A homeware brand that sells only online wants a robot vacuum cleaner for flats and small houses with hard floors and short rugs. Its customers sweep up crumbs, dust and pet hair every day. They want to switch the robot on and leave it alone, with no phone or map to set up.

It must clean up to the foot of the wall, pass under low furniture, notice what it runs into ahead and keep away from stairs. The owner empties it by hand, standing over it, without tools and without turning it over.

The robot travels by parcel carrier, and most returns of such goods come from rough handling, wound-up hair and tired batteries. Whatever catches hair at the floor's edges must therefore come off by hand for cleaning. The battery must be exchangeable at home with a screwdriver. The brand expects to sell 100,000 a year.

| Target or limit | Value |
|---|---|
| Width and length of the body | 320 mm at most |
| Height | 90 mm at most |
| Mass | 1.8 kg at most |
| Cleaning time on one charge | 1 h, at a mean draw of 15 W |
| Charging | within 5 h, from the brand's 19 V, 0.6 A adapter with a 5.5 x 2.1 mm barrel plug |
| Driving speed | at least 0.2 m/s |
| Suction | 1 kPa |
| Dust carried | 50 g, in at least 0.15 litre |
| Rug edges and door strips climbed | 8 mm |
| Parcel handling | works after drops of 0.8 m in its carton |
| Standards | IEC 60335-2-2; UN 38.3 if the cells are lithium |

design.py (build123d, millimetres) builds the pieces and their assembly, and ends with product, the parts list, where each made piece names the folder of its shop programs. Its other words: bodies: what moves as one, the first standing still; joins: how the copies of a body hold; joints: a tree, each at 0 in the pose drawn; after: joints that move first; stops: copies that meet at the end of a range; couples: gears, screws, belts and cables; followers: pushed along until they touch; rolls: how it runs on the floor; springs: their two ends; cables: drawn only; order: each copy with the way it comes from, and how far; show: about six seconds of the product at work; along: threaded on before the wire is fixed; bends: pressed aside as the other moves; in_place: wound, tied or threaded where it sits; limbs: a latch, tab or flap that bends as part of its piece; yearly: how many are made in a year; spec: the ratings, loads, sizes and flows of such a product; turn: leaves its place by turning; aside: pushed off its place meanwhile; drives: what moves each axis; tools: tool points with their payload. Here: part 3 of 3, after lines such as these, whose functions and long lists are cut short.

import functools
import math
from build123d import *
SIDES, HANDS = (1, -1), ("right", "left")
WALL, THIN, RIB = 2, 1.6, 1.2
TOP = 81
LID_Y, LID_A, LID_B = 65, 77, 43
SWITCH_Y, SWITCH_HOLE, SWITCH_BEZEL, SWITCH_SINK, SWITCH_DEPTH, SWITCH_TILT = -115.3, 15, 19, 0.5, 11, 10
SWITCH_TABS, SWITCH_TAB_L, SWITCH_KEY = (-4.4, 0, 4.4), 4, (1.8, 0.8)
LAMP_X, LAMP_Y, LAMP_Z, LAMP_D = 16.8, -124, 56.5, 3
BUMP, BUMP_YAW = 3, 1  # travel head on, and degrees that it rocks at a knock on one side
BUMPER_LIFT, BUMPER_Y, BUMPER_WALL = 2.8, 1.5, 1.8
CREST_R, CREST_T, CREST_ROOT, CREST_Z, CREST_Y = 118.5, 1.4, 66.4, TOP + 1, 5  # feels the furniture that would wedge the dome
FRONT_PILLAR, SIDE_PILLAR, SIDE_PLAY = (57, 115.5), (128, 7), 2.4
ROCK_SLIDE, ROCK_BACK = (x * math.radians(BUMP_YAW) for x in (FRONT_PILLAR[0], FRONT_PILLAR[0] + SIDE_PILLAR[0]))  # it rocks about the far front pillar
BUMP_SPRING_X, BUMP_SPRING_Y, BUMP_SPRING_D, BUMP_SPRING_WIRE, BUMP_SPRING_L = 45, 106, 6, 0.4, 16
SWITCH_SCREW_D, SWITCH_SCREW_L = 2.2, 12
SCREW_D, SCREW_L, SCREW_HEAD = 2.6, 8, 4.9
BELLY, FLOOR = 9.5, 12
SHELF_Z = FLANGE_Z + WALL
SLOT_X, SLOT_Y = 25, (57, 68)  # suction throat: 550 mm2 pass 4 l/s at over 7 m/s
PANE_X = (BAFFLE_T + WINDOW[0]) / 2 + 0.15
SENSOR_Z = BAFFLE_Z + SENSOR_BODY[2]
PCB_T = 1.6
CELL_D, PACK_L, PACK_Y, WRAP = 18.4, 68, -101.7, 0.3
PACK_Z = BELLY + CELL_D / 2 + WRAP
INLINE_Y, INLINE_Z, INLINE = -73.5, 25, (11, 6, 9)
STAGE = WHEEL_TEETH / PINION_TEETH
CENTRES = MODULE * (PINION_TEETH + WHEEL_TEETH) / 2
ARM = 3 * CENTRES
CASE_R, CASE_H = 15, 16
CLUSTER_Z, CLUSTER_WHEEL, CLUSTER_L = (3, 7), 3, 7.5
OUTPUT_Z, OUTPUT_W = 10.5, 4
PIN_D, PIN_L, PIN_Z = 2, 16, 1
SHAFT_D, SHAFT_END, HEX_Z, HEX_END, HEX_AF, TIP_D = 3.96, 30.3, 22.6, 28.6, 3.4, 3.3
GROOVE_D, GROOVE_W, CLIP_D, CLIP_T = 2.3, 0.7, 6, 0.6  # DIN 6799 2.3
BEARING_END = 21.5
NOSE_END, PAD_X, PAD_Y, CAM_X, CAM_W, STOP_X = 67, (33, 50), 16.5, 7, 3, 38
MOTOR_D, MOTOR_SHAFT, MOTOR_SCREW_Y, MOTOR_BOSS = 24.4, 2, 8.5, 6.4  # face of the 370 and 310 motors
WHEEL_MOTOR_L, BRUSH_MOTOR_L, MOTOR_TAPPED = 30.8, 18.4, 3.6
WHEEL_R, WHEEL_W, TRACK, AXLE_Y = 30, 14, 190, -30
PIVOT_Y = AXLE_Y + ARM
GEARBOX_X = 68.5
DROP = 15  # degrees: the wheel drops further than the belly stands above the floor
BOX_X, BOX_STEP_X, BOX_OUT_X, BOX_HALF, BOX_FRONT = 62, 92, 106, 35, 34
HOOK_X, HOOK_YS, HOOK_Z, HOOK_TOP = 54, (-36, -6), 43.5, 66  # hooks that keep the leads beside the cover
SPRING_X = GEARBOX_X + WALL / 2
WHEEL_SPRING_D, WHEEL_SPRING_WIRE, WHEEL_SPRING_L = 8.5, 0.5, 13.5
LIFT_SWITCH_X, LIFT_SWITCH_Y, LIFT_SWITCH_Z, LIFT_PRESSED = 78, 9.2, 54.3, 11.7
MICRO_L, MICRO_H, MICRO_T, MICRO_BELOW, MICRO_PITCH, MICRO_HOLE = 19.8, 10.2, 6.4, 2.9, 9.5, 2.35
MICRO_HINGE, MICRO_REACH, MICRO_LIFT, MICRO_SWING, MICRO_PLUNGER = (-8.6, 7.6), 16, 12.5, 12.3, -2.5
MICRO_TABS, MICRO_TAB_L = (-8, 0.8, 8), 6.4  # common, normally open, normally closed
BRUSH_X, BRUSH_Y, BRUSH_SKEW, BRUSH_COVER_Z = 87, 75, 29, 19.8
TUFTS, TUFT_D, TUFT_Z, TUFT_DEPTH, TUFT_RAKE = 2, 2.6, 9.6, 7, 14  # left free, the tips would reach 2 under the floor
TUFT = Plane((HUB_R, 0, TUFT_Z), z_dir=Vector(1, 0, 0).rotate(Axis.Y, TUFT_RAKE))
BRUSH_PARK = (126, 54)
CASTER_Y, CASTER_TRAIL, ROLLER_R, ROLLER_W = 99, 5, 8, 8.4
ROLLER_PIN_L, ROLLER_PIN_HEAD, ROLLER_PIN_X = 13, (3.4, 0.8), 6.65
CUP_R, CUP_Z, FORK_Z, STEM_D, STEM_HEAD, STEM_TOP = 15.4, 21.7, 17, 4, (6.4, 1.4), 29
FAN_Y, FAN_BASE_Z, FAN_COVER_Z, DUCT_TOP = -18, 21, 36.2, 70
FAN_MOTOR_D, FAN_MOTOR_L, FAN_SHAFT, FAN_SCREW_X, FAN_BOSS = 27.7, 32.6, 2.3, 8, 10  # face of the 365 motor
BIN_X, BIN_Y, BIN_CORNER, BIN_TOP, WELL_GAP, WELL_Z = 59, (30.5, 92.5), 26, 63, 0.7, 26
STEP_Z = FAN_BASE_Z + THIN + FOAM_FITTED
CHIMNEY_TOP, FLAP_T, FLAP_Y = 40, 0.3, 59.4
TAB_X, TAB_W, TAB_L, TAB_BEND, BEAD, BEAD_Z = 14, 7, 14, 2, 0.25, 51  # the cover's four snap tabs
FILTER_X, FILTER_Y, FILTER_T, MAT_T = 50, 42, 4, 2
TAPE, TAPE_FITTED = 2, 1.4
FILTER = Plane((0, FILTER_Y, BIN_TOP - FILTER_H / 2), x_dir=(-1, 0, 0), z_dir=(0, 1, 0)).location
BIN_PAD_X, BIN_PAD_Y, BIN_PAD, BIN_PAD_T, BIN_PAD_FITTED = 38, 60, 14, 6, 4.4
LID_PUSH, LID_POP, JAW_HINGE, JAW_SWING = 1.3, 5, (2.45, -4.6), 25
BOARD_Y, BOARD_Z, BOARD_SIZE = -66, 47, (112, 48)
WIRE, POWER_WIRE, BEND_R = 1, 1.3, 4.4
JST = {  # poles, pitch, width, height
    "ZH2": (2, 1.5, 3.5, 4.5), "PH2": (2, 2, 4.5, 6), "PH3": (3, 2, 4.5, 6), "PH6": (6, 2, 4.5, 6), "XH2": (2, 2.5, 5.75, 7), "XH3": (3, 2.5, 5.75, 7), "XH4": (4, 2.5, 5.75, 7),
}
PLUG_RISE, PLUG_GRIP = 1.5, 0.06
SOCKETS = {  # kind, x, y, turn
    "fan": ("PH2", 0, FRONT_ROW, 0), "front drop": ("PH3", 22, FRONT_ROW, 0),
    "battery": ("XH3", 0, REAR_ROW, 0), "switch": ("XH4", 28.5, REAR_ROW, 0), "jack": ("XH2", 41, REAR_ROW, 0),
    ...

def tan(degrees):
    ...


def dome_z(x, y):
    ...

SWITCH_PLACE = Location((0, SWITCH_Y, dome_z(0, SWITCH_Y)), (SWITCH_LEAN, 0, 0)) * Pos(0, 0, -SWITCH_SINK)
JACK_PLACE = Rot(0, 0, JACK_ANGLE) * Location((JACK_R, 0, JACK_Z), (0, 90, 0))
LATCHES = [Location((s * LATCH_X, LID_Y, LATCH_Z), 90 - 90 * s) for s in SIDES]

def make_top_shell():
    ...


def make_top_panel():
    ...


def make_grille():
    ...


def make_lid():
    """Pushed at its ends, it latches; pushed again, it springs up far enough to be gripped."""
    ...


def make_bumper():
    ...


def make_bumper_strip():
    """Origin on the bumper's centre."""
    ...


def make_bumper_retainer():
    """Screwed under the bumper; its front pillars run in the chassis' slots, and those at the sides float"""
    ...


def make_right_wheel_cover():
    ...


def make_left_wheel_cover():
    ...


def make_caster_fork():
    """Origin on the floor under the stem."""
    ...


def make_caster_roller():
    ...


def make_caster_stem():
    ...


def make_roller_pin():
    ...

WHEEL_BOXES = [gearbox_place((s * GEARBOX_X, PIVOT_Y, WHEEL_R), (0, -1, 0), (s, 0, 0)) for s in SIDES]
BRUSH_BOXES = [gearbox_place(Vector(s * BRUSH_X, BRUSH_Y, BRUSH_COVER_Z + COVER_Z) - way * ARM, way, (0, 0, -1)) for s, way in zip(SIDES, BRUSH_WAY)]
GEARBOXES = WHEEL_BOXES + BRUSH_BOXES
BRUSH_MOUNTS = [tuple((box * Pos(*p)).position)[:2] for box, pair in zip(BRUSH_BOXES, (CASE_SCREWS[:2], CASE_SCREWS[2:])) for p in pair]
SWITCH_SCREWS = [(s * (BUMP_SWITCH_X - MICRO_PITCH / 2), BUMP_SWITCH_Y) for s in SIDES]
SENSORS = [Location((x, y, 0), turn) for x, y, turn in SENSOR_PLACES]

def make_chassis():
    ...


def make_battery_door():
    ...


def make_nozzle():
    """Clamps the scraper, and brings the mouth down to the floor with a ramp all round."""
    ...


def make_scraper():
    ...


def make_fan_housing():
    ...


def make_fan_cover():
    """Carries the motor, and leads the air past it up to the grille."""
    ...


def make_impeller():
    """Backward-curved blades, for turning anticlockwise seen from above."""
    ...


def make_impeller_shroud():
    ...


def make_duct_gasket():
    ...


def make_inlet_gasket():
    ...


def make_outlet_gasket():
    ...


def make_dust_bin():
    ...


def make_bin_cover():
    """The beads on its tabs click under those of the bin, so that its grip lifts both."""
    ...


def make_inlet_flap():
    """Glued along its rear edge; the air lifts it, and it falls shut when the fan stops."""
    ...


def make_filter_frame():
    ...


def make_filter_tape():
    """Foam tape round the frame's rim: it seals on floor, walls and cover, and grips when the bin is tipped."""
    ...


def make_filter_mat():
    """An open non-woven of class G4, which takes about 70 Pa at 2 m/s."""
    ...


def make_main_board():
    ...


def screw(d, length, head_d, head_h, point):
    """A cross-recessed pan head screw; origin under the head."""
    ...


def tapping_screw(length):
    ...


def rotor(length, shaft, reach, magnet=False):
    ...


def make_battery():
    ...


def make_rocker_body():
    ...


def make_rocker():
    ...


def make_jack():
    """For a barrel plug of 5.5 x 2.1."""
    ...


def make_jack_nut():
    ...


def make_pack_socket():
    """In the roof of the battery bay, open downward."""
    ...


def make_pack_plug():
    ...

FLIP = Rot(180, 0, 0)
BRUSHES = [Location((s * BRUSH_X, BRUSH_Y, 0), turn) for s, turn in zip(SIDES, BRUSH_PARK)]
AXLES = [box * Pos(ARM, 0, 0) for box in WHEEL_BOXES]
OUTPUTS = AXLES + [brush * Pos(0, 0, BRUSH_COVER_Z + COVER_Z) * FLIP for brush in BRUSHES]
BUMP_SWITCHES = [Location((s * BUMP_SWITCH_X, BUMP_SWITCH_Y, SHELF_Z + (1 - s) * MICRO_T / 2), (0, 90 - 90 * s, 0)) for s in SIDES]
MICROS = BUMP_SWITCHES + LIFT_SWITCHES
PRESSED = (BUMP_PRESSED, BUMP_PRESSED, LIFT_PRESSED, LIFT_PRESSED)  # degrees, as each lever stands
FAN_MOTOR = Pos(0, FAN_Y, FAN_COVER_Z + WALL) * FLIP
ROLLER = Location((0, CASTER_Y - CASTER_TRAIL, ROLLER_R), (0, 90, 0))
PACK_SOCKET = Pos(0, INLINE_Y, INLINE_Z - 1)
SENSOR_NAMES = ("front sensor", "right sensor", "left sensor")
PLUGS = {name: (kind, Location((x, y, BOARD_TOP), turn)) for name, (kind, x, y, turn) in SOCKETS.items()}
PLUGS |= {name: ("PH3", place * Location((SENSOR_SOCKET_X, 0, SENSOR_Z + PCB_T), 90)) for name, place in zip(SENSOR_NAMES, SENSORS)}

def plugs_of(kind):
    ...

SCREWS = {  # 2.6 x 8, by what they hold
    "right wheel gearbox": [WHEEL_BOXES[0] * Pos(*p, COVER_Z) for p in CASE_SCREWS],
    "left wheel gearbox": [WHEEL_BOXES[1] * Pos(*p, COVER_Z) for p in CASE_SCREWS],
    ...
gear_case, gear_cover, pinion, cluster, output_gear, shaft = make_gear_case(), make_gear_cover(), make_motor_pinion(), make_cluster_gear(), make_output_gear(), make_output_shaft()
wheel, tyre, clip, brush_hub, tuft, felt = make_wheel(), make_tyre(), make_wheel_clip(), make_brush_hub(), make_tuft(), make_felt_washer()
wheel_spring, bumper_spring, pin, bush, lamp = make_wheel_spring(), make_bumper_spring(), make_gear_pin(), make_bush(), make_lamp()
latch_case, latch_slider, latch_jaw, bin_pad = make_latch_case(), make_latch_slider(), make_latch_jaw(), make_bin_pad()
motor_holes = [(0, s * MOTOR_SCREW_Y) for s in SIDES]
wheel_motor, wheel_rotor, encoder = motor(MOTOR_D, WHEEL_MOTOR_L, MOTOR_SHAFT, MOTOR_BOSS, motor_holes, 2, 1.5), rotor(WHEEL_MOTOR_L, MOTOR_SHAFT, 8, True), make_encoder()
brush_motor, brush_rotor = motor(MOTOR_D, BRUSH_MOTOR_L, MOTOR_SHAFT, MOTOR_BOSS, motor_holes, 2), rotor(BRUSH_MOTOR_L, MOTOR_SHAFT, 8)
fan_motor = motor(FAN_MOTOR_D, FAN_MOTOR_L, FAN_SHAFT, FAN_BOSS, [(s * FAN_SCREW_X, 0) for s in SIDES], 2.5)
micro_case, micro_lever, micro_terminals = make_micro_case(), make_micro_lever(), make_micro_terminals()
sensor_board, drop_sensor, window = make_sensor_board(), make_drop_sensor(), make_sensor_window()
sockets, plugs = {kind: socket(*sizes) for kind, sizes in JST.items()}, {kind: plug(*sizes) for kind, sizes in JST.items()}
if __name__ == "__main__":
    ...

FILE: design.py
    tapping, long_tapping = tapping_screw(SCREW_L), tapping_screw(SCREW_L + 2)
    motor_screw, fan_screw, switch_screw = screw(2, 4, 4, 1.6, 0.3), screw(2.5, 5, 5, 2.1, 0.3), screw(SWITCH_SCREW_D, SWITCH_SCREW_L, 4.2, 1.83, 1.76)
    assembly = Compound(children=[
        make_chassis(),  # Chassis-1
        make_top_shell(),  # Top shell-1
        make_top_panel(),  # Top panel-1
        make_grille(),  # Grille-1
        make_lid(),  # Lid-1
        *[place * latch_case for place in LATCHES],  # Lid latch
        *[place * latch_slider for place in LATCHES],  # Lid latch slider
        *[place * latch_jaw for place in LATCHES],  # Lid latch jaw
        SWITCH_PLACE * make_rocker_body(),  # Power switch-1
        SWITCH_PLACE * Rot(SWITCH_TILT, 0, 0) * make_rocker(),  # Power switch rocker-1
        *[Pos(s * LAMP_X, LAMP_Y, LAMP_Z) * lamp for s in SIDES],  # Status LED
        JACK_PLACE * make_jack(),  # Charging socket-1
        JACK_PLACE * Pos(0, 0, -WALL - 4) * make_jack_nut(),  # Socket nut-1
        make_bumper(),  # Bumper-1
        Pos(0, BUMPER_Y, 0) * make_bumper_strip(),  # Bumper strip-1
        make_bumper_retainer(),  # Bumper retainer-1
        *[Location((s * BUMP_SPRING_X, BUMP_SPRING_Y, SHELF_Z + BUMP_SPRING_D / 2), (-90, 0, 0)) * bumper_spring for s in SIDES],  # Bumper spring
        *[place * micro_case for place in MICROS],  # Microswitch
        *[place * micro_terminals for place in MICROS],  # Microswitch terminals
        *[place * micro_lever.rotate(Axis((*MICRO_HINGE, 0), (0, 0, 1)), -pressed) for place, pressed in zip(MICROS, PRESSED)],  # Microswitch lever
        *[box * gear_case for box in GEARBOXES],  # Gear case
        *[box * gear_cover for box in GEARBOXES],  # Gear cover
        *[box * Pos(0, 0, CLUSTER_Z[0] - 0.5) * pinion for box in GEARBOXES],  # Motor pinion
        *[box * Pos(k * CENTRES, 0, z) * cluster for box in GEARBOXES for k, z in enumerate(CLUSTER_Z, 1)],  # Cluster gear
        *[box * Pos(k * CENTRES, 0, PIN_Z) * pin for box in GEARBOXES for k in (1, 2)],  # Gear pin
        *[box * Pos(ARM, 0, OUTPUT_Z) * output_gear for box in GEARBOXES],  # Output gear
        *[place * shaft for place in OUTPUTS],  # Output shaft
        *[box * Pos(ARM, 0, z) * bush for box in GEARBOXES for z in (WALL, CASE_H)],  # Bush
        *[box * Pos(*p, WALL) * motor_screw for box in GEARBOXES for p in motor_holes],  # Motor screw
        *[box * wheel_motor for box in WHEEL_BOXES],  # Wheel motor
        *[box * wheel_rotor for box in WHEEL_BOXES],  # Wheel motor rotor
        *[box * encoder for box in WHEEL_BOXES],  # Wheel motor encoder
        *[place * wheel for place in AXLES],  # Wheel
        *[place * tyre for place in AXLES],  # Tyre
        *[place * Pos(0, 0, HEX_END + 0.05) * clip for place in AXLES],  # Wheel clip
        *[Pos(s * SPRING_X, AXLE_Y, WHEEL_R + PAD_Y) * wheel_spring for s in SIDES],  # Wheel spring
        make_right_wheel_cover(),  # Right wheel cover-1
        make_left_wheel_cover(),  # Left wheel cover-1
        *[box * brush_motor for box in BRUSH_BOXES],  # Brush motor
        *[box * brush_rotor for box in BRUSH_BOXES],  # Brush motor rotor
        *[box * Pos(ARM, 0, BEARING_END) * felt for box in BRUSH_BOXES],  # Felt washer
        *[place * brush_hub for place in BRUSHES],  # Brush hub
        *[place * Rot(0, 0, 360 * k / TUFTS) * tuft for place in BRUSHES for k in range(TUFTS)],  # Bristle tuft
        Pos(0, CASTER_Y, 0) * make_caster_fork(),  # Caster fork-1
        Pos(0, CASTER_Y, STEM_TOP + 0.3) * make_caster_stem(),  # Caster stem-1
        ROLLER * make_caster_roller(),  # Caster roller-1
        ROLLER * Pos(0, 0, ROLLER_PIN_X) * make_roller_pin(),  # Roller pin-1
        make_nozzle(),  # Nozzle-1
        make_scraper(),  # Scraper-1
        make_fan_housing(),  # Fan housing-1
        make_fan_cover(),  # Fan cover-1
        FAN_MOTOR * fan_motor,  # Fan motor-1
        FAN_MOTOR * rotor(FAN_MOTOR_L, FAN_SHAFT, 12),  # Fan motor rotor-1
        *[FAN_MOTOR * Pos(s * FAN_SCREW_X, 0, WALL) * fan_screw for s in SIDES],  # Fan motor screw
        Pos(0, FAN_Y, 0) * make_impeller(),  # Impeller-1
        Pos(0, FAN_Y, 0) * make_impeller_shroud(),  # Impeller shroud-1
        Pos(0, 0, DUCT_TOP) * make_duct_gasket(),  # Duct gasket-1
        Pos(0, 0, FLOOR) * make_inlet_gasket(),  # Inlet gasket-1
        Pos(0, 0, FAN_BASE_Z + THIN) * make_outlet_gasket(),  # Outlet gasket-1
        make_dust_bin(),  # Dust bin-1
        make_bin_cover(),  # Bin cover-1
        *[Pos(s * BIN_PAD_X, BIN_PAD_Y, BIN_TOP + THIN) * bin_pad for s in SIDES],  # Bin pad
        Pos(0, 0, CHIMNEY_TOP) * make_inlet_flap(),  # Inlet flap-1
        FILTER * make_filter_frame(),  # Filter frame-1
        FILTER * Pos(0, 0, FILTER_T - MAT_T) * make_filter_mat(),  # Filter mat-1
        FILTER * make_filter_tape(),  # Filter tape-1
        Pos(0, PACK_Y, PACK_Z) * make_battery(),  # Battery pack-1
        PACK_SOCKET * make_pack_socket(),  # Battery socket-1
        PACK_SOCKET * make_pack_plug(),  # Battery plug-1
        make_battery_door(),  # Battery door-1
        Pos(0, BOARD_Y, BOARD_Z) * make_main_board(),  # Main board-1
        *[place * Pos(0, 0, SENSOR_Z) * sensor_board for place in SENSORS],  # Sensor board
        *[place * Pos(0, 0, SENSOR_Z) * drop_sensor for place in SENSORS],  # Drop sensor
        *[place * Pos(s * PANE_X, 0, BELLY) * window for place in SENSORS for s in SIDES],  # Sensor window
        *[PLUGS[name][1] * sockets["ZH2"] for name in plugs_of("ZH2")],  # Socket ZH2
        *[PLUGS[name][1] * sockets["PH2"] for name in plugs_of("PH2")],  # Socket PH2
        *[PLUGS[name][1] * sockets["PH3"] for name in plugs_of("PH3")],  # Socket PH3
        *[PLUGS[name][1] * sockets["PH6"] for name in plugs_of("PH6")],  # Socket PH6
        *[PLUGS[name][1] * sockets["XH2"] for name in plugs_of("XH2")],  # Socket XH2
        *[PLUGS[name][1] * sockets["XH3"] for name in plugs_of("XH3")],  # Socket XH3
        *[PLUGS[name][1] * sockets["XH4"] for name in plugs_of("XH4")],  # Socket XH4
        *[PLUGS[name][1] * plugs["ZH2"] for name in plugs_of("ZH2")],  # Plug ZH2
        *[PLUGS[name][1] * plugs["PH2"] for name in plugs_of("PH2")],  # Plug PH2
        *[PLUGS[name][1] * plugs["PH3"] for name in plugs_of("PH3")],  # Plug PH3
        *[PLUGS[name][1] * plugs["PH6"] for name in plugs_of("PH6")],  # Plug PH6
        *[PLUGS[name][1] * plugs["XH2"] for name in plugs_of("XH2")],  # Plug XH2
        *[PLUGS[name][1] * plugs["XH3"] for name in plugs_of("XH3")],  # Plug XH3
        *[PLUGS[name][1] * plugs["XH4"] for name in plugs_of("XH4")],  # Plug XH4
        *[place * tapping for places in SCREWS.values() for place in places],  # Screw
        *[Pos(*p, BRUSH_COVER_Z - WALL) * FLIP * long_tapping for p in BRUSH_MOUNTS],  # Long screw
        *[Pos(*p, SHELF_Z + MICRO_T) * switch_screw for p in SWITCH_SCREWS],  # Switch screw
    ])


# ---------------------------------------------------------------- product

X, Y, Z = Vector(1, 0, 0), Vector(0, 1, 0), Vector(0, 0, 1)
DRIVES = ("right wheel", "left wheel", "right brush", "left brush")  # in the order of GEARBOXES


def at(place, x=0, y=0, z=0):
    return (place * Pos(x, y, z)).position


def copies(piece, *numbers):
    return [f"{piece}-{n}" for n in numbers]


def screws(holding):
    names = [name for name, places in SCREWS.items() for _ in places]
    return [f"Screw-{k}" for k, name in enumerate(names, 1) if name == holding]


def mated(half, name):
    kind = PLUGS[name][0]
    return f"{half} {kind}-{plugs_of(kind).index(name) + 1}"


def made(name, material, finish, **more):
    return {name: {"folder": name.lower().replace(" ", "_"), "material": material, "finish": finish, **more}}


def bought(name, sold_as, material, finish, grams, **more):
    return {name: {"bought": sold_as, "material": material, "finish": finish, "grams": grams, **more}}


def tapped(holes, d, pitch):
    return [{"male": False, "d": d, "pitch": pitch, "from": [x, y, 0], "to": [x, y, -MOTOR_TAPPED]} for x, y in holes]


def put(what, way=Z, travel=60):
    return {"put": what if isinstance(what, list) else [what], "from": way, "travel": travel}


def group(name, first, *steps):
    return {"group": name, "steps": [{"put": [first]}, *steps]}


def hinge(name, on, point, axis, **more):
    return {"name": name, "type": "hinge", "on": on, "moves": name, "at": point, "axis": axis, **more}


def slide(name, on, point, axis, travel, **more):
    return {"name": name, "type": "slide", "on": on, "moves": name, "at": point, "axis": axis, "range": [0, travel], **more}


def gear_train(n, name, box):
    """Bodies, joints, couples, joins and assembly steps of one gearbox."""
    is_wheel = "wheel" in name
    kind, side = ("Wheel motor", n) if is_wheel else ("Brush motor", n - 2)
    carrier = name.replace("wheel", "suspension") if is_wheel else "frame"
    out = at(box, z=1) - at(box)
    axis = -X if is_wheel else Z * SIDES[side - 1]  # positive drives forward, or sweeps inward at the front
    case, cover, pinion, gear, shaft = (f"{piece}-{n}" for piece in ("Gear case", "Gear cover", "Motor pinion", "Output gear", "Output shaft"))
    first, second = copies("Cluster gear", 2 * n - 1, 2 * n)
    pins, bushes, motor_screws = (copies(piece, 2 * n - 1, 2 * n) for piece in ("Gear pin", "Bush", "Motor screw"))
    stator, spindle = [f"{kind}-{side}", *copies("Wheel motor encoder", side) * is_wheel], f"{kind} rotor-{side}"
    tool = [f"Wheel-{side}", f"Tyre-{side}"] if is_wheel else [f"Brush hub-{side}", *copies("Bristle tuft", *range(TUFTS * (side - 1) + 1, TUFTS * side + 1))]
    chain = [name, f"{name} second gear", f"{name} first gear", f"{name} rotor"]
    meshing = [gear, second, first, pinion]
    clip = copies("Wheel clip", side) * is_wheel
    bodies = dict(zip(chain, ([shaft, gear, *tool, *clip], [second], [first], [spindle, pinion])))
    if is_wheel:
        bodies[carrier] = [case, cover, *stator, *pins, *bushes, *motor_screws, *screws(f"{name} gearbox")]
    ways = [out] if is_wheel else [TUFT.z_dir.rotate(Axis.Z, BRUSH_PARK[side - 1] + 360 * k / TUFTS) for k in range(TUFTS)]
    return {
        "bodies": bodies,
        "joints": [hinge(body, carrier, at(box, ARM - k * CENTRES, 0, z), axis) for k, (body, z) in enumerate(zip(chain, (CASE_H, *CLUSTER_Z[::-1], 0)))],
        "couples": [{"follows": chain[k + 1], "drive": chain[k], "ratio": -STAGE, "between": [meshing[k + 1], meshing[k]]} for k in range(3)],
        "joins": [
            *([a, b, "press"] for a, b in ((bushes[0], case), (bushes[1], cover), (pinion, spindle), (gear, shaft))),
            [tool[0], shaft, "press" if is_wheel else "snap"], *([piece, shaft, "snap"] for piece in clip),
            *([piece, tool[0], "press"] for piece in tool[1:]),  # the tyre is stretched on, and the tufts are stapled in
        ],
        "order": [
            group(f"{name} output", shaft, put(gear, -out, 30)),
            group(f"{name} cover", cover, put(bushes[1], -out, 15)),
            group(f"{name} head", tool[0], *(put(piece, way, 20) for piece, way in zip(tool[1:], ways))),
            group(f"{name} gearbox", case, put([bushes[0], *pins], out, 25), put([*stator, spindle], -out, 20), put(motor_screws, out, 25), put(pinion, out, 20), put(first, out, 20), put(second, out, 20),
                  put(f"@{name} output", out, 20), put(f"@{name} cover", out, 25), put(screws(f"{name} gearbox"), out, 20),
                  put(f"@{name} head" if is_wheel else f"Felt washer-{side}", out, 20), *(put(piece, Y, 8) for piece in clip)),
        ],
    }


def wire(colour, corners, d=WIRE, last="frame"):
    """One lead along straight runs, with its corners rounded."""
    p = [Vector(c) for c in corners]
    ways = [(b - a).normalized() for a, b in zip(p, p[1:])]
    through = [["frame", p[0], ways[0]]]
    for corner, before, after in zip(p[1:], ways, ways[1:]):
        lead = BEND_R * tan(before.get_angle(after) / 2)
        through += [["frame", point, way] for point, way in ((corner - before * lead, before), (corner + after * lead, after)) if (point - through[-1][1]).length > 0.6]
    if (p[-1] - through[-1][1]).length < 0.6:
        through.pop()
    return {"d": d, "finish": f"{colour} plastic", "through": [*through, [last, p[-1], ways[-1]]]}


def pins_of(name):
    kind, place = PLUGS[name]
    poles, pitch, _, height = JST[kind]
    return [at(place, (k - (poles - 1) / 2) * pitch, 0, PLUG_RISE + height) for k in range(poles)]


def harness(name, colours, rise, way, ends, d=WIRE, last="frame", spread=(1.1, 0, 0)):
    """The leads of one plug: up to the height rise, side by side along the way, then each to its own end."""
    return [wire(colour, [pin, (pin.X, pin.Y, rise), *(Vector(p) + Vector(spread) * (k - (len(ends) - 1) / 2) for p in way), *end], d, last)
            for k, (colour, pin, end) in enumerate(zip(colours.split(), pins_of(name), ends))]


def from_above(points, high):
    return [[(p.X, p.Y, high), p] for p in points]


LANE_X = (HOOK_X + 1.8 + BOX_X) / 2  # the leads lie in the wheel cover's hooks, one set above the other
# Slack for lifting the shell far enough to unplug its switch and lamps, and for drawing the pack out before its plug.
LAMP_LOOPS = ([(17, -95, 61), (-26, -93.5, 50), (-26, -103, 50)], [(-17, -95, 61), (-46, -95, 55), (-46, -95, 38), (-46, -104.5, 38), (-46, -104.5, 55)])
SWITCH_LOOP = [(29, -96, 61.5), (46, -96, 52), (46, -96, 26), (46, -111.5, 26)]
PACK_LANES = ((-83.3, 10.3), (-84.8, 10.3), (-83.3, 11.8))  # y, z


def pack_lead(colour, x, y, z):
    """Leaves the wrap near the pack's end, and lies in the corner under its front cell."""
    cell = Vector(4 - PACK_L / 2, PACK_Y + CELL_D / 2, PACK_Z)
    root = cell + Vector(0, y - cell.Y, z - cell.Z).normalized() * (CELL_D / 2 + WRAP) + X * x
    return wire(colour, [root, (x - 22, y, z), (x, y, z), (x, INLINE_Y, z), at(PACK_SOCKET, x, 0, -3)], POWER_WIRE)


def side_cables(k, s, hand):
    def own(*points):
        return [(s * x, y, z) for x, y, z in points]

    def wheel_lead(n, colour, pin):
        x, y, high, low = GEARBOX_X - WHEEL_MOTOR_L - 1.5 - PCB_T / 2, PIVOT_Y + 1.2 * (n - 2.5), 60.6 + 1.1 * n, 47 + 1.1 * n
        way = own((LANE_X - 2, pin.Y, high), (LANE_X - 2, HOOK_YS[1] - 8, low), (LANE_X - 2, y, low), (x, y, low), (x, y, WHEEL_R + MOTOR_D / 2 - 0.6))
        return wire(colour, [pin, (pin.X, pin.Y, high), *way], last=f"{hand} suspension")

    wheel_pins = sorted(zip("red black orange yellow white brown".split(), pins_of(f"{hand} wheel")), key=lambda lead: -abs(lead[1].X))
    tabs = [at(BRUSH_BOXES[k], e * s * MOTOR_D / 3, 0, -BRUSH_MOTOR_L - 2.2) for e in SIDES]  # crossed on the left, so that both brushes sweep inward
    return [
        *(wheel_lead(n, *lead) for n, lead in enumerate(wheel_pins)),
        *harness(f"{hand} bump", "white brown", 59, own((LANE_X + 1, -44, 57), (LANE_X + 1, 35, 55), (67, 48, 42), (66, 78, 42)), from_above([at(BUMP_SWITCHES[k], x, -7.5, MICRO_T / 2) + Z * 1.6 for x in MICRO_TABS[:2]], 38)),
        *harness(f"{hand} brush", "blue green", 61, own((LANE_X + 1, -50, 59), (LANE_X + 1, 38, 58.5)), [[(s * 94, 38 + math.copysign(1, tab.Y - 36), tab.Z), tab] for tab in tabs], spread=(1.1, 1.1, 0)),
        *harness(f"{hand} drop", "red purple black", 62.5, own((LANE_X + 1, -58, 62), (LANE_X + 1, -2, 61), (95, -2, 61), (108, -3, 54)), from_above(pins_of(f"{hand} sensor"), 40), spread=(1.1 * s, -1.1, 0)),
        *harness(f"{hand} lift", "grey yellow", 64, own((LANE_X + 1, -66, 64), (LANE_X + 1, -8, 63)), [own((LANE_X + 1, LIFT_SWITCH_Y - y, 62.5), (LIFT_SWITCH_X - 1.6, LIFT_SWITCH_Y - y, 62.5)) for y in MICRO_TABS[::2]]),
        *harness(f"{hand} lamp", "orange black", 61, LAMP_LOOPS[k], [[(s * LAMP_X + 1.27 * e, -103, 56 + e * s * 0.6), (s * LAMP_X + 1.27 * e, LAMP_Y + 0.25, LAMP_Z - 3)] for e in (-1, 1)], spread=(0.9, 0, 1.1 * s)),
    ]


TRAINS = [gear_train(n, name, box) for n, (name, box) in enumerate(zip(DRIVES, GEARBOXES), 1)]
LEVERS = ("right bump switch", "left bump switch", "right lift switch", "left lift switch")
TABS = ("rear cover tabs", "front cover tabs")
PACK_PINS = (-2.5, 0, 2.5)
PANES = copies("Sensor window", *range(1, 2 * len(SENSORS) + 1))
GREY, BLACK, WHITE = "#55565b plastic", "#1c1c1e plastic", "#ecebe4 plastic"
WHEEL_MOTOR = "brushed DC motor 370, 12 V, 5600 rpm, 2.5 mN m, knurled shaft, with Hall encoder"
BRUSH_MOTOR = "brushed DC motor 310, 12 V, 10000 rpm, 0.8 mN m, knurled shaft"
FAN_MOTOR_NAME = "brushed DC motor 365, 12 V, 15000 rpm, 4.5 mN m, 9 W, knurled shaft"
ROCKER = "lit round rocker switch, hole 15, 12 V lamp, 6 A 125 V, short solder tags"
LATCH = "snap-in push-push latch with sprung jaw, stroke 5, holds 20 N"
MICRO = "subminiature microswitch with lever, 20 x 10, 5 A, solder"
MOTOR_THREADS = tapped([(0, s * MOTOR_SCREW_Y) for s in SIDES], 2, 0.4)


def trains(key):
    return [item for train in TRAINS for item in train[key]]


def micro(n):
    return [f"Microswitch-{n}", f"Microswitch terminals-{n}", f"Microswitch lever-{n}"]


product = {
    "name": "Robot vacuum cleaner",
    "yearly": 100000,
    # Foam: the bin's two gaskets are soft polyurethane of 4 kPa at 40%, and its pads EPDM sponge of 30 kPa at 25%
    "pieces": {
        **made("Chassis", "ABS", BLACK), **made("Top shell", "ABS", GREY), **made("Top panel", "ABS", "#bcbdc1 paint"), **made("Grille", "ABS", "#808184 plastic"),
        **made("Lid", "ABS", "#77787b plastic"), **made("Bin pad", "foam", "dark grey foam"),
        **made("Bumper", "ABS", GREY), **made("Bumper strip", "rubber EPDM", "black rubber"), **made("Bumper retainer", "ABS", BLACK), **made("Bumper spring", "stainless steel 304", "stainless steel"),

        **made("Gear case", "ABS", "#34353a plastic"), **made("Gear cover", "ABS", "#34353a plastic"), **made("Motor pinion", "PA6", WHITE), **made("Cluster gear", "acetal (POM)", WHITE),
        **made("Output gear", "PA6", WHITE), **made("Output shaft", "cold-heading steel C10C", "nickel"),
        **made("Wheel", "ABS", "#8b8c90 plastic"), **made("Tyre", "rubber NR", "black rubber"), **made("Wheel spring", "stainless steel 304", "stainless steel"),
        **made("Right wheel cover", "ABS", BLACK), **made("Left wheel cover", "ABS", BLACK), **made("Felt washer", "felt", "grey felt"), **made("Brush hub", "PP", "#6a6b70 plastic"),
        **made("Caster fork", "acetal (POM)", BLACK), **made("Caster stem", "cold-heading steel C10C", "nickel"), **made("Caster roller", "acetal (POM)", WHITE),
        **made("Roller pin", "cold-heading steel C10C", "nickel"),
        **made("Nozzle", "ABS", "#6a6b70 plastic"), **made("Scraper", "rubber EPDM", "grey rubber"),
        **made("Fan housing", "ABS", BLACK), **made("Fan cover", "ABS", BLACK), **made("Impeller", "PA6", WHITE), **made("Impeller shroud", "PA6", WHITE),
        **made("Duct gasket", "foam", "dark grey foam"), **made("Inlet gasket", "foam", "dark grey foam"), **made("Outlet gasket", "foam", "dark grey foam"),
        **made("Dust bin", "ABS", "#9aa3ad plastic"), **made("Bin cover", "ABS", "#9aa3ad plastic"), **made("Inlet flap", "rubber EPDM", "black rubber"),
        **made("Filter frame", "ABS", WHITE), **made("Filter mat", "felt", "white felt"), **made("Battery door", "ABS", BLACK),
        **made("Main board", "FR4", "green"), **made("Sensor board", "FR4", "green"), **made("Sensor window", "PC", "clear"),
        **bought("Wheel motor", WHEEL_MOTOR, "steel", "zinc steel", 48, threads=MOTOR_THREADS), **bought("Wheel motor rotor", WHEEL_MOTOR, "steel", "steel", 3),
        **bought("Wheel motor encoder", WHEEL_MOTOR, "FR4", "green", 2),
        **bought("Brush motor", BRUSH_MOTOR, "steel", "zinc steel", 28, threads=MOTOR_THREADS), **bought("Brush motor rotor", BRUSH_MOTOR, "steel", "steel", 0.7),
        **bought("Fan motor", FAN_MOTOR_NAME, "steel", "zinc steel", 58, threads=tapped([(s * FAN_SCREW_X, 0) for s in SIDES], 2.5, 0.45)), **bought("Fan motor rotor", FAN_MOTOR_NAME, "steel", "steel", 1.5),
        **bought("Battery pack", "lithium-ion pack of three 18650 cells, 11.1 V 2000 mAh, with protection board and thermistor", "steel", "#2f7fd0 plastic", 150),
        **bought("Battery socket", "keyed 3-pole snap-in panel socket, 2.5 mm pitch, 3 A", "pa6", WHITE, 0.5), **bought("Battery plug", "keyed 3-pole plug, 2.5 mm pitch, 3 A", "pa6", WHITE, 0.4),
        **bought("Power switch", ROCKER, "pa6", BLACK, 2.6), **bought("Power switch rocker", ROCKER, "pc", "#d8232a plastic", 0.6),
        **bought("Status LED", "LED 3 mm, tinted, 20 mA", "epoxy", "#1b2326 plastic", 0.1),
        **bought("Charging socket", "DC barrel socket 5.5 x 2.1, panel, M8 x 1, 24 V 1 A", "pbt", BLACK, 1.5, threads=[{"male": True, "d": 8, "pitch": 1, "from": [0, 0, 0], "to": [0, 0, -8]}]),
        "Socket nut": {"bought": "ISO4035 M8x1"},
        **bought("Microswitch", MICRO, "pbt", BLACK, 1.3), **bought("Microswitch terminals", MICRO, "brass", "silver-plated", 0.28), **bought("Microswitch lever", MICRO, "stainless steel 301", "stainless steel", 0.15),
        **bought("Drop sensor", "reflective infrared sensor TCRT5000", "pc", "#1d2440 plastic", 0.4),
        **{name: entry for kind, (poles, pitch, _, _) in JST.items() for half in ("Socket", "Plug")
           for name, entry in bought(f"{half} {kind}", f"JST {kind[:2]} {half.lower()}, {poles} poles, {2 * pitch - 2:.0f} A", "pa6", WHITE, round(0.03 * pitch * poles, 2)).items()},
        **bought("Bush", "sintered bronze bush 4 x 8 x 4", "sintered bronze SINT-A50, oil-soaked", "bronze, brass-coloured", 1),
        **bought("Bristle tuft", "stapled tuft of nylon bristles", "pa6", BLACK, 0.15, flexible=True),
        **bought("Lid latch", LATCH, "acetal (POM)", BLACK, 1.3), **bought("Lid latch slider", LATCH, "acetal (POM)", BLACK, 0.35), **bought("Lid latch jaw", LATCH, "acetal (POM)", BLACK, 0.06),
        **bought("Filter tape", f"self-adhesive foam tape {FILTER_T} x {TAPE}", "foam", "dark grey foam", 0.2),
        "Gear pin": {"bought": f"ISO2338 {PIN_D}x{PIN_L}"}, "Wheel clip": {"bought": f"DIN6799 {GROOVE_D}"},
        "Screw": {"bought": f"TAPPING {SCREW_D}x{SCREW_L}"}, "Long screw": {"bought": f"TAPPING {SCREW_D}x{SCREW_L + 2}"},
        # The motors' screws have a locking patch
        "Motor screw": {"bought": "ISO7045 M2x4"}, "Fan motor screw": {"bought": "ISO7045 M2.5x5"}, "Switch screw": {"bought": f"TAPPING {SWITCH_SCREW_D}x{SWITCH_SCREW_L}"},
    },
    "bodies": {
        "frame": ["Chassis-1"],
        **{name: parts for train in TRAINS for name, parts in train["bodies"].items()},
        "fan": ["Fan motor rotor-1", "Impeller-1", "Impeller shroud-1"],
        "caster": ["Caster fork-1", "Caster stem-1", "Roller pin-1"], "caster roller": ["Caster roller-1"],
        "bumper": ["Bumper-1", "Bumper strip-1", "Bumper retainer-1", *screws("bumper")],
        **{name: [f"Microswitch lever-{n}"] for n, name in enumerate(LEVERS, 1)},
        "rocker": ["Power switch rocker-1"],
        "lid": ["Lid-1"], **{f"{hand} {name}": [f"Lid latch {piece}-{n}"] for n, hand in enumerate(HANDS, 1) for name, piece in (("latch", "slider"), ("jaw", "jaw"))},
        "bin": ["Dust bin-1", "Inlet flap-1"], "bin cover": ["Bin cover-1", *copies("Bin pad", 1, 2)], "filter": ["Filter frame-1", "Filter mat-1", "Filter tape-1"],
    },
    "joins": [
        *trains("joins"),
        ["Grille-1", "Top panel-1", "glue"], ["Bumper strip-1", "Bumper-1", "glue"], ["Power switch-1", "Top shell-1", "snap"],
        *([f"Status LED-{n}", "Top shell-1", "glue"] for n in (1, 2)), *([f"Felt washer-{n}", f"Gear cover-{n + 2}", "glue"] for n in (1, 2)),
        ["Microswitch-3", "Right wheel cover-1", "snap"], ["Microswitch-4", "Left wheel cover-1", "snap"],
        ["Wheel spring-1", "Right wheel cover-1", "press"], ["Wheel spring-2", "Left wheel cover-1", "press"],
        *([f"Lid latch-{n}", "Top shell-1", "snap"] for n in (1, 2)), *([f"Bin pad-{n}", "Bin cover-1", "glue"] for n in (1, 2)),
        ["Caster stem-1", "Caster fork-1", "press"], ["Roller pin-1", "Caster fork-1", "press"],
        ["Impeller shroud-1", "Impeller-1", "weld"], ["Impeller-1", "Fan motor rotor-1", "press"],
        ["Duct gasket-1", "Fan cover-1", "glue"], ["Inlet gasket-1", "Chassis-1", "glue"], ["Outlet gasket-1", "Fan housing-1", "glue"],
        ["Inlet flap-1", "Dust bin-1", "glue"], ["Filter mat-1", "Filter frame-1", "glue"], ["Filter tape-1", "Filter frame-1", "glue"],
        ["Battery socket-1", "Chassis-1", "snap"],
        *([pane, "Chassis-1", "glue"] for pane in PANES), *([f"Drop sensor-{n}", f"Sensor board-{n}", "solder"] for n in (1, 2, 3)),
        *([mated("Socket", name), "Main board-1", "solder"] for name in SOCKETS), *([mated("Socket", name), f"Sensor board-{n}", "solder"] for n, name in enumerate(SENSOR_NAMES, 1)),
        # Plugs hold by their contacts and a friction ramp
        ["Battery plug-1", "Battery socket-1", "press"], *([mated("Plug", name), mated("Socket", name), "press"] for name in PLUGS),
    ],
    "joints": [
        *(hinge(f"{hand} suspension", "frame", at(box), X, range=[0, DROP], lifted=True) for hand, box in zip(HANDS, WHEEL_BOXES)),
        *trains("joints"),
        hinge("fan", "frame", at(FAN_MOTOR), Z),
        hinge("caster", "frame", [0, CASTER_Y, CUP_Z], Z), hinge("caster roller", "caster", at(ROLLER), -X),
        {"name": "bumper", "type": "turn-slide", "on": "frame", "moves": "bumper", "at": [0, FRONT_PILLAR[1], SHELF_Z], "axis": -Y, "about": Z,
         "range": {"slide": [0, BUMP], "turn": [-BUMP_YAW, BUMP_YAW]}, "after": {"bumper.slide": ROCK_SLIDE}},
        *(hinge(name, "frame", at(place, *MICRO_HINGE, MICRO_T / 2), at(place) - at(place, z=1), range=[-pressed, MICRO_SWING - pressed])
          for name, place, pressed in zip(LEVERS, MICROS, PRESSED)),
        hinge("rocker", "frame", at(SWITCH_PLACE), -X, range=[0, 2 * SWITCH_TILT], holds_by=["Power switch rocker-1", "Power switch-1"]),
        {**slide("lid", "frame", [0, LID_Y, dome_z(0, LID_Y)], Z, 130, comes_out=True, holds_by=["Lid latch jaw-1", "Lid-1"]), "range": [-LID_PUSH, 130]},
        *({**slide(f"{hand} latch", "frame", at(place), Z, LID_POP), "range": [-LID_PUSH, LID_POP]} for hand, place in zip(HANDS, LATCHES)),
        *(hinge(f"{hand} jaw", f"{hand} latch", at(place, JAW_HINGE[0], 0, JAW_HINGE[1]), Y * s, range=[0, JAW_SWING]) for hand, s, place in zip(HANDS, SIDES, LATCHES)),
        slide("bin", "frame", [0, LID_Y, STEP_Z], Z, 75, comes_out=True, holds_by="hand", after={"lid": 130}),
        slide("bin cover", "bin", [0, LID_Y, BIN_TOP], Z, 50, comes_out=True, holds_by="hand", after={"lid": 130}),
        slide("filter", "bin", at(FILTER), Z, 40, comes_out=True, holds_by=["Filter tape-1", "Dust bin-1"], after={"lid": 130, "bin cover": 50}),
    ],
    "stops": [
        *({"joint": f"{hand} suspension", "at": end, "between": [f"Gear case-{n}", other]} for n, hand in enumerate(HANDS, 1) for end, other in ((0, f"{hand.title()} wheel cover-1"), (DROP, "Chassis-1"))),
        *({"joint": "bumper.slide", "at": end, "between": ["Bumper retainer-1", "Chassis-1"]} for end in (0, BUMP)),
    ],
    "couples": trains("couples"),
    "followers": [
        *({"joint": name, "between": [f"Microswitch lever-{n}", other], "toward": -1} for n, (name, other) in enumerate(zip(LEVERS, ("Bumper-1", "Bumper-1", "Gear case-1", "Gear case-2")), 1)),
        *({"joint": f"{hand} latch", "between": [f"Lid latch slider-{n}", "Lid-1"], "toward": 1} for n, hand in enumerate(HANDS, 1)),
        *({"joint": f"{hand} jaw", "between": [f"Lid latch jaw-{n}", f"Lid latch-{n}"], "toward": 1} for n, hand in enumerate(HANDS, 1)),
        *({"joint": name, "between": [name, "Dust bin-1"], "toward": -1} for name in TABS),
    ],
    "limbs": [
        {"name": "flap", "of": "Inlet flap-1", "box": [[-SLOT_X - 2, FLAP_Y, -1], [SLOT_X + 2, SLOT_Y[1] + 2, 2]], "at": [0, FLAP_Y, CHIMNEY_TOP + FLAP_T], "axis": [1, 0, 0], "range": [0, 60]},
        *({"name": name, "of": "Bin cover-1", "box": [[-TAB_X - TAB_W / 2 - 1, y - 4, BIN_TOP - TAB_L - 1], [TAB_X + TAB_W / 2 + 1, y + 4, BIN_TOP - 0.2]],
           "at": [0, y + inward * (THIN + 0.9), BIN_TOP - 0.2], "axis": X * inward, "range": [0, TAB_BEND]} for name, y, inward in zip(TABS, BIN_Y, SIDES)),
    ],
    "bends": [[f"Bin pad-{n}", "Lid-1"] for n in (1, 2)],
    "springs": [
        *({"copy": f"Wheel spring-{n}", "from": [f"{hand} suspension", [s * SPRING_X, AXLE_Y, WHEEL_R + PAD_Y]], "to": ["frame", [s * SPRING_X, AXLE_Y, WHEEL_R + PAD_Y + WHEEL_SPRING_L]]}
          for n, hand, s in zip((1, 2), HANDS, SIDES)),
        *({"copy": f"Bumper spring-{n}", "from": ["frame", [s * BUMP_SPRING_X, BUMP_SPRING_Y, SHELF_Z + BUMP_SPRING_D / 2]], "to": ["bumper", [s * BUMP_SPRING_X, BUMP_SPRING_Y + BUMP_SPRING_L, SHELF_Z + BUMP_SPRING_D / 2]]}
          for n, s in zip((1, 2), SIDES)),
    ],
    "rolls": {"along": [0, 1, 0], "wheels": [["right wheel", "Tyre-1"], ["left wheel", "Tyre-2"], ["caster roller", "Caster roller-1"]]},
    # Three greased stages of 4 to 1 at 90% each; the bridges limit the wheel motors to 0.36 A.
    "drives": [
        *({"joint": f"{hand} wheel", "by": [f"Wheel motor-{n}", f"Wheel motor rotor-{n}"], "rated": 0.11, "peak": 0.25, "speed": 450} for n, hand in enumerate(HANDS, 1)),
        *({"joint": f"{hand} brush", "by": [f"Brush motor-{n}", f"Brush motor rotor-{n}"], "rated": 0.03, "peak": 0.12, "speed": 780} for n, hand in enumerate(HANDS, 1)),
        {"joint": "fan", "by": ["Fan motor-1", "Fan motor rotor-1"], "rated": 0.0045, "peak": 0.012, "speed": 78000},
    ],
    "tools": [{"on": "Dust bin-1", "at": [0, LID_Y, CHIMNEY_TOP], "payload_kg": 0.05}],
    # Rails: 19 V 0.6 A from the adapter by the charging socket, a 1 A fuse and a series diode to a CN3763 charger, which gives the pack 12.6 V 0.6 A.
    # 11.1 V 2.5 A from the pack (plus, thermistor, minus) by XH plugs through the 3 A fuse and the power switch, which cuts all five drives; its third lead is its lamp's return.
    # 3.3 V 0.2 A from the board's step-down converter for the controller, encoders, drop sensors and lamps. The controller reads both rails, and drives nothing while the adapter is in.
    # Wheel motors: one DRV8870 bridge each, with the encoder on the same 6-pole plug.
    # Brush motors (0.4 A stalled) and fan (0.8 A): one MOSFET, diode and shunt each, 2-pole plugs; the controller reads the shunts, and switches off a motor that stalls.
    # Drop sensors: 3-pole plugs; their lamps are pulsed, and only the difference between lit and dark counts as floor. Status lamps: 2-pole plugs, one transistor each.
    # Bumper switches close at a knock on their side, lift switches when a wheel has dropped 7 mm: 2-pole plugs to inputs with pull-ups.
    # Climbing presses the wheels down, so while it drives forward a lift switch counts only together with a drop sensor.
    "cables": [
        *(cable for k, (s, hand) in enumerate(zip(SIDES, HANDS)) for cable in side_cables(k, s, hand)),
        *harness("front drop", "red purple black", 61, [(30, -52, 61), (LANE_X + 1, -52, 55), (LANE_X + 1, -14, 53), (LANE_X + 1, 33, 51), (63.5, 45, 40), (63.5, 82, 40), (40, 113.5, 44)], from_above(pins_of("front sensor"), 40), spread=(1.1, 0.6, 0)),
        *harness("fan", "red black", DUCT_TOP - 0.6, [], [[(e, FAN_Y - 16.5, DUCT_TOP - 0.6), (e * FAN_MOTOR_D / 3, FAN_Y - 12.5, DUCT_TOP + 2.5), (e * FAN_MOTOR_D / 3, FAN_Y - 1.2, DUCT_TOP + 2.5)] for e in (-1, 1)]),
        *harness("battery", "red white black", 61, [], [[(x, INLINE_Y, 61), at(PACK_SOCKET, x, 0, INLINE[2])] for x in PACK_PINS], POWER_WIRE),
        *(pack_lead(colour, x, *lane) for colour, x, lane in zip(("red", "white", "black"), PACK_PINS, PACK_LANES)),
        *harness("switch", "red orange black", 62, SWITCH_LOOP, [[at(SWITCH_PLACE, x, y, -SWITCH_DEPTH - 2.5) for x in (46, 1.4)] for y in SWITCH_TABS], POWER_WIRE, spread=(1.4, 1.4, 1)),
        *harness("jack", "red black", 61, [(39, -101, 60)], from_above([at(JACK_PLACE, -1, y, -9.8) for y in (-2, 2)], 52), POWER_WIRE, spread=(2, 0, 0)),
    ],
    "order": [
        *trains("order"),
        group("impeller", "Impeller-1", put("Impeller shroud-1", -Z, 15)),
        group("blower", "Fan cover-1", put(["Fan motor-1", "Fan motor rotor-1"]), put(copies("Fan motor screw", 1, 2), -Z, 20), put("@impeller", -Z, 20), put("Fan housing-1", -Z, 30),
              put(screws("fan cover")), put(["Duct gasket-1", "Outlet gasket-1"])),
        group("caster", "Caster fork-1", put("Caster roller-1", -Z, 20), put("Roller pin-1", X, 30)),
        *(group(name, f"Sensor board-{n}", put(f"Drop sensor-{n}", -Z, 10), put(mated("Socket", name), Z, 10)) for n, name in enumerate(SENSOR_NAMES, 1)),
        group("main board", "Main board-1", put([mated("Socket", name) for name in SOCKETS], Z, 10)),
        *(group(f"{hand} wheel cover", f"{hand.title()} wheel cover-1", put(micro(n), -Z, 50), put(f"Wheel spring-{n - 2}", -Z, 40)) for n, hand in zip((3, 4), HANDS)),
        group("charging socket", "Charging socket-1", put("Socket nut-1", at(JACK_PLACE) - at(JACK_PLACE, z=1), 12)),
        group("panel", "Top panel-1", put("Grille-1", -Z, 30)),
        group("top", "Top shell-1", put(["Power switch-1", "Power switch rocker-1"], at(SWITCH_PLACE, z=1) - at(SWITCH_PLACE), 30), put(copies("Status LED", 1, 2), -Z),
              *(put([f"{piece}-{n}" for piece in ("Lid latch", "Lid latch slider", "Lid latch jaw")], Z, 35) for n in (1, 2)), put("@panel", Z, 30), put(screws("panel"), -Z)),
        group("bumper", "Bumper-1", put("Bumper strip-1")),
        group("filter", "Filter frame-1", put("Filter mat-1", Y, 10), {"put": ["Filter tape-1"], "in_place": "wound"}),
        group("bin cover", "Bin cover-1", put(copies("Bin pad", 1, 2), Z, 15)),
        group("bin", "Dust bin-1", put("Inlet flap-1"), put("@filter"), put("@bin cover", Z, 20)),
        {"put": ["Chassis-1"]},
        put(PANES, -Z, 10), put("Battery socket-1", -Z, 30), put("Scraper-1", -Z, 15), put("Nozzle-1", -Z, 15), put(screws("nozzle"), -Z, 20),
        put("@caster", -Z, 30), put("Caster stem-1"), put("Inlet gasket-1"),
        *(put(f"@{name}") for name in SENSOR_NAMES), put(screws("sensors")), put(micro(1)), put(micro(2)), put(copies("Switch screw", 1, 2)), put(copies("Bumper spring", 1, 2)),
        put("@charging socket"), put("@right brush gearbox"), put(copies("Long screw", 1, 2), -Z, 30), put("@left brush gearbox"), put(copies("Long screw", 3, 4), -Z, 30),
        *(step for hand in HANDS for step in (put(f"@{hand} wheel gearbox"), put(f"@{hand} wheel cover"), put(screws(f"{hand} wheel cover")))),
        put("@blower"), put(screws("blower")), put("@main board"), put(screws("board")),
        put([mated("Plug", name) for name in PLUGS]),  # the plugs of the switch and the lamps come with the shell
        put("@top", Z, 70), put(screws("shell"), -Z), put("@bumper", Z, 70), put("Bumper retainer-1", -Z), put(screws("bumper"), -Z),
        put(["Battery pack-1", "Battery plug-1"], -Z), put("Battery door-1", -Z, 15), put(screws("door"), -Z, 20),
        put("@right brush head", -Z, 15), put("@left brush head", -Z, 15), put("@bin", Z, 80),
        # The latches stand open until the lid's strikers push them in.
        {**put("Lid-1", Z, 30), "aside": {f"Lid latch jaw-{n}": X * s * 1.5 + Z * LID_POP for n, s in zip((1, 2), SIDES)}},
    ],
    "show": [
        {"move": {"rocker": 2 * SWITCH_TILT}, "light": True, "seconds": 0.3},
        {"move": {"roll": 400, "right brush": 1320, "left brush": 1320, "fan": 7200, "flap": 45}, "seconds": 1.7, "steady": True},
        {"move": {"bumper.slide": ROCK_SLIDE, "bumper.turn": BUMP_YAW, "right brush": 1440, "left brush": 1440, "fan": 7920}, "seconds": 0.15},
        {"move": {"bumper.slide": BUMP, "bumper.turn": 0, "right brush": 1560, "left brush": 1560, "fan": 8640}, "seconds": 0.15},
        {"move": {"roll": 0, "bumper.slide": 0, "right brush": 2880, "left brush": 2880, "fan": 15840}, "seconds": 1.7, "steady": True},
        {"move": {"rocker": 0, "flap": 0, "lid": -LID_PUSH}, "light": False, "seconds": 0.3},
        {"move": {"lid": LID_POP}, "seconds": 0.2},
        {"move": {"lid": 130}, "seconds": 0.5},
        {"move": {"bin": 75}, "seconds": 0.6},
        {"move": {"bin": 0}, "seconds": 0.5},
        {"move": {"lid": -LID_PUSH}, "seconds": 0.5},
        {"move": {"lid": 0}, "seconds": 0.1},
    ],
    "spec": {
        "size": [284, 284, CREST_Z],
        "grams": 1500,
        "volts": 11.1, "watts": 15, "run_hours": 1,
        "flows": [{"of": "air", "bar": 0.01, "in": [0, sum(SLOT_Y) / 2, BELLY + 1], "out": [0, 0, TOP - 1], "open": {"flap": 60}, "bore": 1.5}],
    },
}
